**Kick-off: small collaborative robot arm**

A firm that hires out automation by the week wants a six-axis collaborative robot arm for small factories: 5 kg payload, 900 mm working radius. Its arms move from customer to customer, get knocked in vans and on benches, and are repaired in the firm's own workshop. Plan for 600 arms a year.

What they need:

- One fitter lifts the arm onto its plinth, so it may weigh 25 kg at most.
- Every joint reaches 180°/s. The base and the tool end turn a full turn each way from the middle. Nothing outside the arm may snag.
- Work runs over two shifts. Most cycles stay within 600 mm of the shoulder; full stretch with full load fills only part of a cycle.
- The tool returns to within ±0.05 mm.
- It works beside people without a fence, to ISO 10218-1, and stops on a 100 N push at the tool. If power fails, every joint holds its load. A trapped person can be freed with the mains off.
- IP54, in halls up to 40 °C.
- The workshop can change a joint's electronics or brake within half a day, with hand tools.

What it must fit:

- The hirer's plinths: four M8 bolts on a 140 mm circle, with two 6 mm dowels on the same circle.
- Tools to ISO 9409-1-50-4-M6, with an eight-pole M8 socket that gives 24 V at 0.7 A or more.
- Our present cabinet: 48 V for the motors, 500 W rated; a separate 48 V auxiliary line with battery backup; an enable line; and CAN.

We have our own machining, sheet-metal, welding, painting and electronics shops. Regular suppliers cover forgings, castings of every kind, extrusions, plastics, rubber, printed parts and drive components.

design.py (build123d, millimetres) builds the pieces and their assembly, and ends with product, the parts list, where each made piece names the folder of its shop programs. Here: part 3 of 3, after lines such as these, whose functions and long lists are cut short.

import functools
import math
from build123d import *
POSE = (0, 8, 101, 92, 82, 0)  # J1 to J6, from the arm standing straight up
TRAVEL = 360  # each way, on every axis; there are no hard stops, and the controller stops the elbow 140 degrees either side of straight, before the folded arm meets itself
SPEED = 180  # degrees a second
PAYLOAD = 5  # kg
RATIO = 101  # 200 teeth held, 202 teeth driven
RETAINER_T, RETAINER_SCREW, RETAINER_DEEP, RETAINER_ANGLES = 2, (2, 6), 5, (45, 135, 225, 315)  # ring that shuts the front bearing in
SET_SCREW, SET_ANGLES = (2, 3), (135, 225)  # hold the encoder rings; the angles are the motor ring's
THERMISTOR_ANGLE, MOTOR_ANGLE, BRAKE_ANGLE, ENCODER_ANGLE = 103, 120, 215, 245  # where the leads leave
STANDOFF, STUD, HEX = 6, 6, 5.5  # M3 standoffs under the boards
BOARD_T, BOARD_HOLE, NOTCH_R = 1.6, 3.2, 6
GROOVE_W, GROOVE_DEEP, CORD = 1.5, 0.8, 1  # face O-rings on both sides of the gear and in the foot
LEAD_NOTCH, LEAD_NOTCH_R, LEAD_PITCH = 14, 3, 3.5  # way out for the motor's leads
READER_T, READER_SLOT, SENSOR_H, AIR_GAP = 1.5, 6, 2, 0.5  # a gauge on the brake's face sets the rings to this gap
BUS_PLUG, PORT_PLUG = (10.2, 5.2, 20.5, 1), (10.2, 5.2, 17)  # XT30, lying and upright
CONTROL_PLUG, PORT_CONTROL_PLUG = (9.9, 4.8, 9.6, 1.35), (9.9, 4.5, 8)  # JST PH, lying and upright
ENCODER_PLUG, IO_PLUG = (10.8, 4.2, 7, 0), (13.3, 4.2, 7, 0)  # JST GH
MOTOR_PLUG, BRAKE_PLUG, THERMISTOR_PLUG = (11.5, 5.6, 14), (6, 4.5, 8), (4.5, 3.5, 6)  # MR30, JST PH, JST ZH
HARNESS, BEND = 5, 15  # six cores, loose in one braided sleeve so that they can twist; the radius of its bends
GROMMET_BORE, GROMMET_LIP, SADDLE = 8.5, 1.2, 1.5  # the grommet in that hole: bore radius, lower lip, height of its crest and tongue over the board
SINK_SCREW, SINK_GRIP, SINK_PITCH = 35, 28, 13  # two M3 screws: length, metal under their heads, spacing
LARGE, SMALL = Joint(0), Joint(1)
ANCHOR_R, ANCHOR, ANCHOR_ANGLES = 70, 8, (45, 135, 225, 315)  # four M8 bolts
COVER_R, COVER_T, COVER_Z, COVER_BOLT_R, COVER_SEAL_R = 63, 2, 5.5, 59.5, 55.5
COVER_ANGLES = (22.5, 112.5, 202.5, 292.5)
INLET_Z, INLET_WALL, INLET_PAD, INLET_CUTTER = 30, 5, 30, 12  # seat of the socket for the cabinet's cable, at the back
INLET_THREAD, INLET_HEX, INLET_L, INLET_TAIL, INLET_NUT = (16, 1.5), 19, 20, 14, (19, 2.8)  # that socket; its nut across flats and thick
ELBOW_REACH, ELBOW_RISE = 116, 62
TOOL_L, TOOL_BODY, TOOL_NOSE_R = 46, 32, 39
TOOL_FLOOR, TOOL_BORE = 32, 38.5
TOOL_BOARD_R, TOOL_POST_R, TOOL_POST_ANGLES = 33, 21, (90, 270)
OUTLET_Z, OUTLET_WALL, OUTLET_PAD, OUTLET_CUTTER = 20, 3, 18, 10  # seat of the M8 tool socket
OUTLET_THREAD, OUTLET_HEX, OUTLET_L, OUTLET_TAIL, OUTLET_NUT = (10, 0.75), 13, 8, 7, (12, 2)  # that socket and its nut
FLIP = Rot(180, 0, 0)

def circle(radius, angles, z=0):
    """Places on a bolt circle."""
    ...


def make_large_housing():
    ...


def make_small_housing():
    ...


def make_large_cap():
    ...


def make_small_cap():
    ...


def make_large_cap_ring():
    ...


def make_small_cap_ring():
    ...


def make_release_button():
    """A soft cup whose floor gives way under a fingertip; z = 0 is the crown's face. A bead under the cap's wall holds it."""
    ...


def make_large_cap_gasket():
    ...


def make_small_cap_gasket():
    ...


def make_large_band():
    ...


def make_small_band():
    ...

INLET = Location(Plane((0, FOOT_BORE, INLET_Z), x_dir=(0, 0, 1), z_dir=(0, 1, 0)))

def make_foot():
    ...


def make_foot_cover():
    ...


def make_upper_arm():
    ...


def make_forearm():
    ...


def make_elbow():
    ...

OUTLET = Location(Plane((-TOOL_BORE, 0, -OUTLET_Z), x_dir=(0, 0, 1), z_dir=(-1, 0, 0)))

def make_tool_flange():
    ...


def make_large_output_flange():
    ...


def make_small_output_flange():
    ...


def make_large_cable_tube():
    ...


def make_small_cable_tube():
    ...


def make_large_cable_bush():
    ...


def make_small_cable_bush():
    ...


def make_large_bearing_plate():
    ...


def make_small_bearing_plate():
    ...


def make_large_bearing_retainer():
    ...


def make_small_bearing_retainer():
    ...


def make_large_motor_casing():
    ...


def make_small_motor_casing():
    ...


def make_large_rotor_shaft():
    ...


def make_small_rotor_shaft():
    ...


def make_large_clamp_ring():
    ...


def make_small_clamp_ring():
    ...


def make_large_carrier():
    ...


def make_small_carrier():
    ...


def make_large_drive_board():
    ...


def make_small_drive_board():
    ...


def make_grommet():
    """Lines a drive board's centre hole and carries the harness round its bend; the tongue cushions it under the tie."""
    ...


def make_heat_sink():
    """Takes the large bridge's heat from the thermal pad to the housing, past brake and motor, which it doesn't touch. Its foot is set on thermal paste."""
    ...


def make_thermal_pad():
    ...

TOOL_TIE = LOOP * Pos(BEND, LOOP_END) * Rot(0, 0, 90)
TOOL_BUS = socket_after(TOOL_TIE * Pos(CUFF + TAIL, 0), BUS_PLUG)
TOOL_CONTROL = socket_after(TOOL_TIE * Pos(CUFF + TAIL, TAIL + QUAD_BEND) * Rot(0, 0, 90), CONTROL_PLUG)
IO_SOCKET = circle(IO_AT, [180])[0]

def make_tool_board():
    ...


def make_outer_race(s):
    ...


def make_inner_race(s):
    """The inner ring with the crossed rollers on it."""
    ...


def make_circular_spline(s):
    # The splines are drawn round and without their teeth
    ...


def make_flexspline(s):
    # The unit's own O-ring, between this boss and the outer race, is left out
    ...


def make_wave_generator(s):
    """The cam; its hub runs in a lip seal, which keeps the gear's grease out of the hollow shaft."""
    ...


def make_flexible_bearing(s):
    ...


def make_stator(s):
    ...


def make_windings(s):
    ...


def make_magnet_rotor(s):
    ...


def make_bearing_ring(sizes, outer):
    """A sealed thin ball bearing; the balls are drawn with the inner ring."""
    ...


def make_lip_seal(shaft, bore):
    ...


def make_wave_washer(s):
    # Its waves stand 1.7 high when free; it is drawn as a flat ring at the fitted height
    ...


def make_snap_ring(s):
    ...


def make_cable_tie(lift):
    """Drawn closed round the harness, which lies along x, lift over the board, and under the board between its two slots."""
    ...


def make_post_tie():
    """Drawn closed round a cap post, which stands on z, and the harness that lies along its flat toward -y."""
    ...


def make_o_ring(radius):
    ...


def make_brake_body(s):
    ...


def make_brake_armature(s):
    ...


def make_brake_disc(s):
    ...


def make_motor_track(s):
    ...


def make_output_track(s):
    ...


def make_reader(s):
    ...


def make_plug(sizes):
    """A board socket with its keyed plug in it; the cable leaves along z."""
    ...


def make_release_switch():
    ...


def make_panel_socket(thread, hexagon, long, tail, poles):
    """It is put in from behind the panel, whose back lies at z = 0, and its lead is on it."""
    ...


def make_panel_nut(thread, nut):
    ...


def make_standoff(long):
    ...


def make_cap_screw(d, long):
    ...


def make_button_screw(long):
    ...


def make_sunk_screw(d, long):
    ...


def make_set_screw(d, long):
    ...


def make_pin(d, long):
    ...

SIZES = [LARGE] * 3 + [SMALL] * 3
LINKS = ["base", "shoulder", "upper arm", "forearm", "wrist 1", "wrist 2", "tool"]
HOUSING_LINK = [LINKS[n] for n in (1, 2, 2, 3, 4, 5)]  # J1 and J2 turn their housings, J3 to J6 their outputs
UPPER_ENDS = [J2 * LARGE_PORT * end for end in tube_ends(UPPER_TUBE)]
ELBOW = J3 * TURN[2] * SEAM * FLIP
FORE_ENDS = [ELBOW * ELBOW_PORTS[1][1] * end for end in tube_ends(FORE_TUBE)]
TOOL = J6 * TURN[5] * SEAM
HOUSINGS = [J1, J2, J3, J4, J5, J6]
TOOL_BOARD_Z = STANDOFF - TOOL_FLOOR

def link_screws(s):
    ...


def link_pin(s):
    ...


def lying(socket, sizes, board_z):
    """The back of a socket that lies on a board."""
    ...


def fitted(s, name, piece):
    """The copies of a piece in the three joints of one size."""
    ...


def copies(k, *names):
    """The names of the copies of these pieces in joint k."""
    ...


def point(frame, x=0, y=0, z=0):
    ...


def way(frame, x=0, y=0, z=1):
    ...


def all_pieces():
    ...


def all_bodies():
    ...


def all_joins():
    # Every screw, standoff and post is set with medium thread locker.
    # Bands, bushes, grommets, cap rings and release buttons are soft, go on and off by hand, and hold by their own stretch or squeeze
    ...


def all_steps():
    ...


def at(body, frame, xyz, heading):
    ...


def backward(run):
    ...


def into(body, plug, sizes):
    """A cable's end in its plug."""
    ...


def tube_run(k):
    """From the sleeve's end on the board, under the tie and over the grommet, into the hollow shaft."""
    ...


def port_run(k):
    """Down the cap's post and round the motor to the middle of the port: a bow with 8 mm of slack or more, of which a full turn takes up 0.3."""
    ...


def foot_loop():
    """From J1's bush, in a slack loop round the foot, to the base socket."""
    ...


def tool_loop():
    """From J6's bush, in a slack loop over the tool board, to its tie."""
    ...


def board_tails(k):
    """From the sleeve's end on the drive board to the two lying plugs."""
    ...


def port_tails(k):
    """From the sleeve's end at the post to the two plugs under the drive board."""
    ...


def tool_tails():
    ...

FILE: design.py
def joint_leads(k):
    s, body = SIZES[k], HOUSING_LINK[k]
    thermistor, motor, brake, encoder = (HOUSINGS[k] * Rot(0, 0, angle) for angle in (THERMISTOR_ANGLE, MOTOR_ANGLE, BRAKE_ANGLE, ENCODER_ANGLE))

    def rising(frame, y, start, z, plug):
        return [at(body, frame, (start, y, z), (1, 0, 0)), at(body, frame, (s.plug_r + 0.6, y, z + s.plug_r + 0.6 - start), (0, 0, 1)),
                at(body, frame, (s.plug_r + 0.6, y, s.board_z - plug[2]), (0, 0, 1))]

    leads = [{"d": s.wire, "finish": f"{colour} plastic", "through": rising(motor, n * LEAD_PITCH, math.sqrt(s.winding_r**2 - (n * LEAD_PITCH) ** 2), s.stack_end + 2.3, MOTOR_PLUG)}
             for n, colour in ((-1, "red"), (0, "yellow"), (1, "blue"))]
    side = 1.2 - LEAD_NOTCH / 2
    leads.append({"d": 1.2, "finish": "white plastic", "through": [
        *rising(motor, side, math.sqrt(s.winding_r**2 - side**2), s.stack_end + 2.3, THERMISTOR_PLUG)[:2], at(body, motor, (s.plug_r + 0.6, side, s.brake_z + 2), (0, 0, 1)),
        at(body, thermistor, (s.plug_r, 0, s.board_z - THERMISTOR_PLUG[2]), (0, 0, 1))]})
    leads += [{"d": 1.3, "finish": f"{colour} plastic", "through": rising(brake, y, s.brake_r, s.carrier_z - 4, BRAKE_PLUG)} for y, colour in ((-1, "red"), (1, "black"))]
    low, high, edge = s.floor_z - READER_T - 1, s.board_z + BOARD_T + ENCODER_PLUG[1] / 2, s.board_r - 8.5
    loop = [at(body, encoder, (s.carrier_in - 0.6, 0, low), (1, 0, 0)), at(body, encoder, (edge, 0, low), (1, 0, 0)),
            at(body, encoder, (edge + (high - low) / 2, 0, (low + high) / 2), (0, 0, 1)), at(body, encoder, (edge, 0, high), (-1, 0, 0))]
    return [*leads, {"d": 2, "finish": "grey plastic", "through": loop}]


def all_cables():
    # The section in the upper arm, which doesn't twist, is drawn straight; it is cut 80 mm longer, so that its plugs can be reached with the seam open
    turn = ELBOW_RISE - 10
    sections = [
        tube_run(0) + foot_loop(), port_run(0) + backward(tube_run(1)), port_run(1) + backward(port_run(2)),
        [*tube_run(2), at("forearm", ELBOW, (0, 0, 10), (0, 0, 1)), at("forearm", ELBOW, (turn, 0, ELBOW_RISE), (1, 0, 0)), *backward(port_run(3))],
        tube_run(3) + backward(port_run(4)), tube_run(4) + backward(port_run(5)), tube_run(5) + tool_loop()]
    signal = [at("tool", TOOL * OUTLET, (0, 0, -OUTLET_TAIL), (0, 0, -1)), into("tool", TOOL * lying(IO_SOCKET, IO_PLUG, TOOL_BOARD_Z), IO_PLUG)]
    return [*[{"d": HARNESS, "finish": "black plastic", "through": run} for run in sections],
            *[lead for k in range(6) for lead in board_tails(k) + port_tails(k) + joint_leads(k)], *tool_tails(), {"d": 2.5, "finish": "grey plastic", "through": signal}]


# ================================================================ axes
def all_axes():
    axes = [{"name": f"J{k + 1}", "type": "hinge", "on": LINKS[k], "moves": LINKS[k + 1], "at": point(frame), "axis": way(frame), "range": [-TRAVEL - POSE[k], TRAVEL - POSE[k]]}
            for k, frame in enumerate(HOUSINGS)]
    return axes + [{"name": f"J{k + 1} motor", "type": "hinge", "on": HOUSING_LINK[k], "moves": f"J{k + 1} rotor", "at": point(frame, z=SIZES[k].stack_z), "axis": way(frame)}
                   for k, frame in enumerate(HOUSINGS)]


def reach_to(swing, lean, elbow, twist, seconds, tilt=0):
    """A move with the tool face down: J4 keeps it level, and J5 tilts it."""
    angles = (swing, lean, elbow, lean + elbow - 90, 90 + tilt, twist)
    return {"move": {f"J{k + 1}": angle - POSE[k] for k, angle in enumerate(angles)}, "seconds": seconds}


if __name__ == "__main__":
    assembly = Compound(children=[
        Pos() * make_foot(),  # Foot-1
        Pos(0, 0, COVER_Z - COVER_T) * make_foot_cover(),  # Foot cover-1
        Pos(0, 0, COVER_Z + GROOVE_DEEP / 2) * make_o_ring(COVER_SEAL_R),  # Cover O-ring-1
        *[place * FLIP * make_cap_screw(3, 8) for place in circle(COVER_BOLT_R, COVER_ANGLES, COVER_Z - COVER_T)],  # Cover screw
        INLET * make_panel_socket(INLET_THREAD, INLET_HEX, INLET_L, INLET_TAIL, 7),  # Base socket-1
        INLET * Pos(0, 0, INLET_WALL) * make_panel_nut(INLET_THREAD, INLET_NUT),  # Base socket nut-1
        UPPER_ENDS[0] * make_upper_arm(),  # Upper arm-1
        *[end * place * make_sunk_screw(LARGE.screw, LARGE.link_screw) for end in UPPER_ENDS for place in link_screws(LARGE)],  # Upper arm screw
        *[end * place * make_pin(LARGE.screw, LARGE.link_screw) for end in UPPER_ENDS for place in link_pin(LARGE)],  # Upper arm pin
        ELBOW * make_elbow(),  # Elbow-1
        FORE_ENDS[0] * make_forearm(),  # Forearm-1
        *[end * place * make_sunk_screw(SMALL.screw, SMALL.link_screw) for end in FORE_ENDS for place in link_screws(SMALL)],  # Forearm screw
        *[end * place * make_pin(SMALL.screw, SMALL.link_screw) for end in FORE_ENDS for place in link_pin(SMALL)],  # Forearm pin
        TOOL * make_tool_flange(),  # Tool flange-1
        TOOL * OUTLET * make_panel_socket(OUTLET_THREAD, OUTLET_HEX, OUTLET_L, OUTLET_TAIL, 8),  # Tool socket-1
        TOOL * OUTLET * Pos(0, 0, OUTLET_WALL) * make_panel_nut(OUTLET_THREAD, OUTLET_NUT),  # Tool socket nut-1
        *[TOOL * place * make_standoff(STANDOFF) for place in circle(TOOL_POST_R, TOOL_POST_ANGLES, -TOOL_FLOOR)],  # Tool standoff
        TOOL * Pos(0, 0, TOOL_BOARD_Z) * make_tool_board(),  # Tool board-1
        *[TOOL * place * make_cap_screw(3, 5) for place in circle(TOOL_POST_R, TOOL_POST_ANGLES, TOOL_BOARD_Z + BOARD_T)],  # Tool board screw
        TOOL * lying(TOOL_BUS, BUS_PLUG, TOOL_BOARD_Z) * make_plug(BUS_PLUG),  # Tool bus plug-1
        TOOL * lying(TOOL_CONTROL, CONTROL_PLUG, TOOL_BOARD_Z) * make_plug(CONTROL_PLUG),  # Tool control plug-1
        TOOL * lying(IO_SOCKET, IO_PLUG, TOOL_BOARD_Z) * make_plug(IO_PLUG),  # Tool signal plug-1
        TOOL * TOOL_TIE * Pos(0, 0, TOOL_BOARD_Z + BOARD_T) * make_cable_tie(0),  # Tool cable tie-1
        *fitted(LARGE, "housing", make_large_housing()),  # Large housing
        *fitted(LARGE, "cap", make_large_cap()),  # Large cap
        *fitted(LARGE, "cap gasket", make_large_cap_gasket()),  # Large cap gasket
        *fitted(LARGE, "output flange", make_large_output_flange()),  # Large output flange
        *fitted(LARGE, "cable tube", make_large_cable_tube()),  # Large cable tube
        *fitted(LARGE, "cable bush", make_large_cable_bush()),  # Large cable bush
        *fitted(LARGE, "bearing plate", make_large_bearing_plate()),  # Large bearing plate
        *fitted(LARGE, "bearing retainer", make_large_bearing_retainer()),  # Large bearing retainer
        *fitted(LARGE, "motor casing", make_large_motor_casing()),  # Large motor casing
        *fitted(LARGE, "rotor shaft", make_large_rotor_shaft()),  # Large rotor shaft
        *fitted(LARGE, "clamp ring", make_large_clamp_ring()),  # Large clamp ring
        *fitted(LARGE, "carrier", make_large_carrier()),  # Large carrier
        *fitted(LARGE, "drive board", make_large_drive_board()),  # Large drive board
        *fitted(LARGE, "outer race", make_outer_race(LARGE)),  # Large outer race
        *fitted(LARGE, "inner race", make_inner_race(LARGE)),  # Large inner race
        *fitted(LARGE, "circular spline", make_circular_spline(LARGE)),  # Large circular spline
        *fitted(LARGE, "flexspline", make_flexspline(LARGE)),  # Large flexspline
        *fitted(LARGE, "wave generator", make_wave_generator(LARGE)),  # Large wave generator
        *fitted(LARGE, "flexible bearing", make_flexible_bearing(LARGE)),  # Large flexible bearing
        *fitted(LARGE, "stator", make_stator(LARGE)),  # Large stator
        *fitted(LARGE, "windings", make_windings(LARGE)),  # Large windings
        *fitted(LARGE, "magnet rotor", make_magnet_rotor(LARGE)),  # Large magnet rotor
        *fitted(LARGE, "brake body", make_brake_body(LARGE)),  # Large brake body
        *fitted(LARGE, "brake armature", make_brake_armature(LARGE)),  # Large brake armature
        *fitted(LARGE, "brake disc", make_brake_disc(LARGE)),  # Large brake disc
        *fitted(LARGE, "wave washer", make_wave_washer(LARGE)),  # Large wave washer
        *fitted(LARGE, "snap ring", make_snap_ring(LARGE)),  # Large snap ring
        *fitted(LARGE, "motor encoder ring", make_motor_track(LARGE)),  # Large motor encoder ring
        *fitted(LARGE, "output encoder ring", make_output_track(LARGE)),  # Large output encoder ring
        *fitted(LARGE, "encoder reader", make_reader(LARGE)),  # Large encoder reader
        *fitted(LARGE, "front bearing inner ring", make_bearing_ring(LARGE.front_bearing, outer=False)),  # Large front bearing inner ring
        *fitted(LARGE, "front bearing outer ring", make_bearing_ring(LARGE.front_bearing, outer=True)),  # Large front bearing outer ring
        *fitted(LARGE, "rear bearing inner ring", make_bearing_ring(LARGE.rear_bearing, outer=False)),  # Large rear bearing inner ring
        *fitted(LARGE, "rear bearing outer ring", make_bearing_ring(LARGE.rear_bearing, outer=True)),  # Large rear bearing outer ring
        *fitted(LARGE, "tail bearing inner ring", make_bearing_ring(LARGE.tail_bearing, outer=False)),  # Large tail bearing inner ring
        *fitted(LARGE, "tail bearing outer ring", make_bearing_ring(LARGE.tail_bearing, outer=True)),  # Large tail bearing outer ring
        *fitted(LARGE, "output seal", make_lip_seal(LARGE.gear_r, LARGE.seal_r)),  # Large output seal
        *fitted(LARGE, "shaft seal", make_lip_seal(*LARGE.front_bearing[:2])),  # Large shaft seal
        *fitted(LARGE, "cam seal", make_lip_seal(*LARGE.cam_seal)),  # Large cam seal
        *fitted(LARGE, "O-ring", make_o_ring(LARGE.o_ring_r)),  # Large O-ring
        *fitted(LARGE, "plate O-ring", make_o_ring(LARGE.plate_ring_r)),  # Large plate O-ring
        *fitted(LARGE, "bus plug", make_plug(BUS_PLUG)),  # Large bus plug
        *fitted(LARGE, "control plug", make_plug(CONTROL_PLUG)),  # Large control plug
        *fitted(LARGE, "port plug", make_plug(PORT_PLUG)),  # Large port plug
        *fitted(LARGE, "port control plug", make_plug(PORT_CONTROL_PLUG)),  # Large port control plug
        *fitted(LARGE, "motor plug", make_plug(MOTOR_PLUG)),  # Large motor plug
        *fitted(LARGE, "thermistor plug", make_plug(THERMISTOR_PLUG)),  # Large thermistor plug
        *fitted(LARGE, "brake plug", make_plug(BRAKE_PLUG)),  # Large brake plug
        *fitted(LARGE, "encoder plug", make_plug(ENCODER_PLUG)),  # Large encoder plug
        *fitted(LARGE, "release switch", make_release_switch()),  # Large release switch
        *fitted(LARGE, "grommet", make_grommet()),  # Large grommet
        *fitted(LARGE, "cable tie", make_cable_tie(SADDLE)),  # Large cable tie
        *fitted(LARGE, "post tie", make_post_tie()),  # Large post tie
        *fitted(LARGE, "heat sink", make_heat_sink()),  # Large heat sink
        *fitted(LARGE, "thermal pad", make_thermal_pad()),  # Large thermal pad
        *fitted(LARGE, "sink screw", make_cap_screw(3, SINK_SCREW)),  # Large sink screw
        *fitted(LARGE, "bridge screw", make_button_screw(8)),  # Large bridge screw
        *fitted(LARGE, "standoff", make_standoff(STANDOFF)),  # Large standoff
        *fitted(LARGE, "cap post", make_standoff(LARGE.post)),  # Large cap post
        *fitted(LARGE, "gear screw", make_cap_screw(LARGE.screw, LARGE.gear_screw)),  # Large gear screw
        *fitted(LARGE, "output screw", make_cap_screw(LARGE.screw, LARGE.output_screw)),  # Large output screw
        *fitted(LARGE, "cam screw", make_cap_screw(LARGE.cam_screw, LARGE.cam_screw_l)),  # Large cam screw
        *fitted(LARGE, "module screw", make_sunk_screw(LARGE.module_screw, LARGE.module_screw_l)),  # Large module screw
        *fitted(LARGE, "retainer screw", make_sunk_screw(*RETAINER_SCREW)),  # Large retainer screw
        *fitted(LARGE, "motor ring screw", make_set_screw(*SET_SCREW)),  # Large motor ring screw
        *fitted(LARGE, "output ring screw", make_set_screw(*SET_SCREW)),  # Large output ring screw
        *fitted(LARGE, "brake screw", make_cap_screw(3, LARGE.brake_screw)),  # Large brake screw
        *fitted(LARGE, "reader screw", make_cap_screw(2, 6)),  # Large reader screw

        *fitted(LARGE, "board screw", make_cap_screw(3, 5)),  # Large board screw
        *fitted(LARGE, "cap screw", make_cap_screw(3, 8)),  # Large cap screw
        *fitted(LARGE, "link screw", make_sunk_screw(LARGE.screw, LARGE.link_screw)),  # Large link screw
        *fitted(LARGE, "link pin", make_pin(LARGE.screw, LARGE.link_screw)),  # Large link pin
        *fitted(SMALL, "housing", make_small_housing()),  # Small housing
        *fitted(SMALL, "cap", make_small_cap()),  # Small cap
        *fitted(SMALL, "cap gasket", make_small_cap_gasket()),  # Small cap gasket
        *fitted(SMALL, "output flange", make_small_output_flange()),  # Small output flange
        *fitted(SMALL, "cable tube", make_small_cable_tube()),  # Small cable tube
        *fitted(SMALL, "cable bush", make_small_cable_bush()),  # Small cable bush
        *fitted(SMALL, "bearing plate", make_small_bearing_plate()),  # Small bearing plate
        *fitted(SMALL, "bearing retainer", make_small_bearing_retainer()),  # Small bearing retainer
        *fitted(SMALL, "motor casing", make_small_motor_casing()),  # Small motor casing
        *fitted(SMALL, "rotor shaft", make_small_rotor_shaft()),  # Small rotor shaft
        *fitted(SMALL, "clamp ring", make_small_clamp_ring()),  # Small clamp ring
        *fitted(SMALL, "carrier", make_small_carrier()),  # Small carrier
        *fitted(SMALL, "drive board", make_small_drive_board()),  # Small drive board
        *fitted(SMALL, "outer race", make_outer_race(SMALL)),  # Small outer race
        *fitted(SMALL, "inner race", make_inner_race(SMALL)),  # Small inner race
        *fitted(SMALL, "circular spline", make_circular_spline(SMALL)),  # Small circular spline
        *fitted(SMALL, "flexspline", make_flexspline(SMALL)),  # Small flexspline
        *fitted(SMALL, "wave generator", make_wave_generator(SMALL)),  # Small wave generator
        *fitted(SMALL, "flexible bearing", make_flexible_bearing(SMALL)),  # Small flexible bearing
        *fitted(SMALL, "stator", make_stator(SMALL)),  # Small stator
        *fitted(SMALL, "windings", make_windings(SMALL)),  # Small windings
        *fitted(SMALL, "magnet rotor", make_magnet_rotor(SMALL)),  # Small magnet rotor
        *fitted(SMALL, "brake body", make_brake_body(SMALL)),  # Small brake body
        *fitted(SMALL, "brake armature", make_brake_armature(SMALL)),  # Small brake armature
        *fitted(SMALL, "brake disc", make_brake_disc(SMALL)),  # Small brake disc
        *fitted(SMALL, "wave washer", make_wave_washer(SMALL)),  # Small wave washer
        *fitted(SMALL, "snap ring", make_snap_ring(SMALL)),  # Small snap ring
        *fitted(SMALL, "motor encoder ring", make_motor_track(SMALL)),  # Small motor encoder ring
        *fitted(SMALL, "output encoder ring", make_output_track(SMALL)),  # Small output encoder ring
        *fitted(SMALL, "encoder reader", make_reader(SMALL)),  # Small encoder reader
        *fitted(SMALL, "front bearing inner ring", make_bearing_ring(SMALL.front_bearing, outer=False)),  # Small front bearing inner ring
        *fitted(SMALL, "front bearing outer ring", make_bearing_ring(SMALL.front_bearing, outer=True)),  # Small front bearing outer ring
        *fitted(SMALL, "rear bearing inner ring", make_bearing_ring(SMALL.rear_bearing, outer=False)),  # Small rear bearing inner ring
        *fitted(SMALL, "rear bearing outer ring", make_bearing_ring(SMALL.rear_bearing, outer=True)),  # Small rear bearing outer ring
        *fitted(SMALL, "tail bearing inner ring", make_bearing_ring(SMALL.tail_bearing, outer=False)),  # Small tail bearing inner ring
        *fitted(SMALL, "tail bearing outer ring", make_bearing_ring(SMALL.tail_bearing, outer=True)),  # Small tail bearing outer ring
        *fitted(SMALL, "output seal", make_lip_seal(SMALL.gear_r, SMALL.seal_r)),  # Small output seal
        *fitted(SMALL, "shaft seal", make_lip_seal(*SMALL.front_bearing[:2])),  # Small shaft seal
        *fitted(SMALL, "cam seal", make_lip_seal(*SMALL.cam_seal)),  # Small cam seal
        *fitted(SMALL, "O-ring", make_o_ring(SMALL.o_ring_r)),  # Small O-ring
        *fitted(SMALL, "plate O-ring", make_o_ring(SMALL.plate_ring_r)),  # Small plate O-ring
        *fitted(SMALL, "bus plug", make_plug(BUS_PLUG)),  # Small bus plug
        *fitted(SMALL, "control plug", make_plug(CONTROL_PLUG)),  # Small control plug
        *fitted(SMALL, "port plug", make_plug(PORT_PLUG)),  # Small port plug
        *fitted(SMALL, "port control plug", make_plug(PORT_CONTROL_PLUG)),  # Small port control plug
        *fitted(SMALL, "motor plug", make_plug(MOTOR_PLUG)),  # Small motor plug
        *fitted(SMALL, "thermistor plug", make_plug(THERMISTOR_PLUG)),  # Small thermistor plug
        *fitted(SMALL, "brake plug", make_plug(BRAKE_PLUG)),  # Small brake plug
        *fitted(SMALL, "encoder plug", make_plug(ENCODER_PLUG)),  # Small encoder plug
        *fitted(SMALL, "grommet", make_grommet()),  # Small grommet
        *fitted(SMALL, "cable tie", make_cable_tie(SADDLE)),  # Small cable tie
        *fitted(SMALL, "post tie", make_post_tie()),  # Small post tie
        *fitted(SMALL, "standoff", make_standoff(STANDOFF)),  # Small standoff
        *fitted(SMALL, "cap post", make_standoff(SMALL.post)),  # Small cap post
        *fitted(SMALL, "gear screw", make_cap_screw(SMALL.screw, SMALL.gear_screw)),  # Small gear screw
        *fitted(SMALL, "output screw", make_cap_screw(SMALL.screw, SMALL.output_screw)),  # Small output screw
        *fitted(SMALL, "cam screw", make_cap_screw(SMALL.cam_screw, SMALL.cam_screw_l)),  # Small cam screw
        *fitted(SMALL, "module screw", make_sunk_screw(SMALL.module_screw, SMALL.module_screw_l)),  # Small module screw
        *fitted(SMALL, "retainer screw", make_sunk_screw(*RETAINER_SCREW)),  # Small retainer screw
        *fitted(SMALL, "motor ring screw", make_set_screw(*SET_SCREW)),  # Small motor ring screw
        *fitted(SMALL, "output ring screw", make_set_screw(*SET_SCREW)),  # Small output ring screw
        *fitted(SMALL, "brake screw", make_cap_screw(3, SMALL.brake_screw)),  # Small brake screw
        *fitted(SMALL, "reader screw", make_cap_screw(2, 6)),  # Small reader screw
        *fitted(SMALL, "board screw", make_cap_screw(3, 5)),  # Small board screw
        *fitted(SMALL, "cap screw", make_cap_screw(3, 8)),  # Small cap screw
        *fitted(SMALL, "link screw", make_sunk_screw(SMALL.screw, SMALL.link_screw)),  # Small link screw
        *fitted(SMALL, "link pin", make_pin(SMALL.screw, SMALL.link_screw)),  # Small link pin
        *[end * make_large_band() for end in UPPER_ENDS],  # Upper arm band
        *[end * make_small_band() for end in FORE_ENDS],  # Forearm band
        *fitted(LARGE, "seam band", make_large_band()),  # Large seam band
        *fitted(SMALL, "seam band", make_small_band()),  # Small seam band
        *fitted(LARGE, "cap ring", make_large_cap_ring()),  # Large cap ring
        *fitted(SMALL, "cap ring", make_small_cap_ring()),  # Small cap ring
        *fitted(LARGE, "release button", make_release_button()),  # Large release button
    ])

    product = {
        "name": "Six-axis collaborative robot arm, 5 kg, 900 mm",
        "yearly": 600,
        "pieces": all_pieces(),
        "bodies": all_bodies(),
        "joins": all_joins(),
        "joints": all_axes(),
        "couples": [{"follows": f"J{k + 1} motor", "drive": f"J{k + 1}", "ratio": -RATIO if k < 2 else RATIO, "unit": True,
                     "between": copies(k, "flexible bearing", "flexspline" if k < 2 else "circular spline")} for k in range(6)],
        "drives": [{"joint": f"J{k + 1}", "by": copies(k, "stator", "magnet rotor"), "rated": s.rated, "peak": s.peak, "speed": SPEED, "brake": True} for k, s in enumerate(SIZES)],
        "tools": [{"on": "Tool flange-1", "at": point(TOOL, z=-TOOL_L), "payload_kg": PAYLOAD}],
        "cables": all_cables(),
        "order": all_steps(),
        "show": [reach_to(-40, 20, 90, 0, 1), reach_to(-40, 35, 100, 0, 0.6), reach_to(-40, 20, 90, 0, 0.6),
                 reach_to(15, 15, 70, 180, 1.1), reach_to(15, 15, 70, 180, 0.6, tilt=-65),
                 reach_to(50, 30, 65, 360, 1.1), reach_to(50, 48, 72, 360, 0.5), reach_to(50, 30, 65, 360, 0.5),
                 {"move": {f"J{k + 1}": 0 for k in range(6)}, "seconds": 2}],
        "stands": False,
        "mounted": ["Foot-1"],
        "spec": {"grams": 22500, "volts": 48, "watts": 500, "ip": 54, "mates": [["Tool flange-1", "PCD 50"], ["Foot-1", f"PCD {2 * ANCHOR_R}"]]},
    }
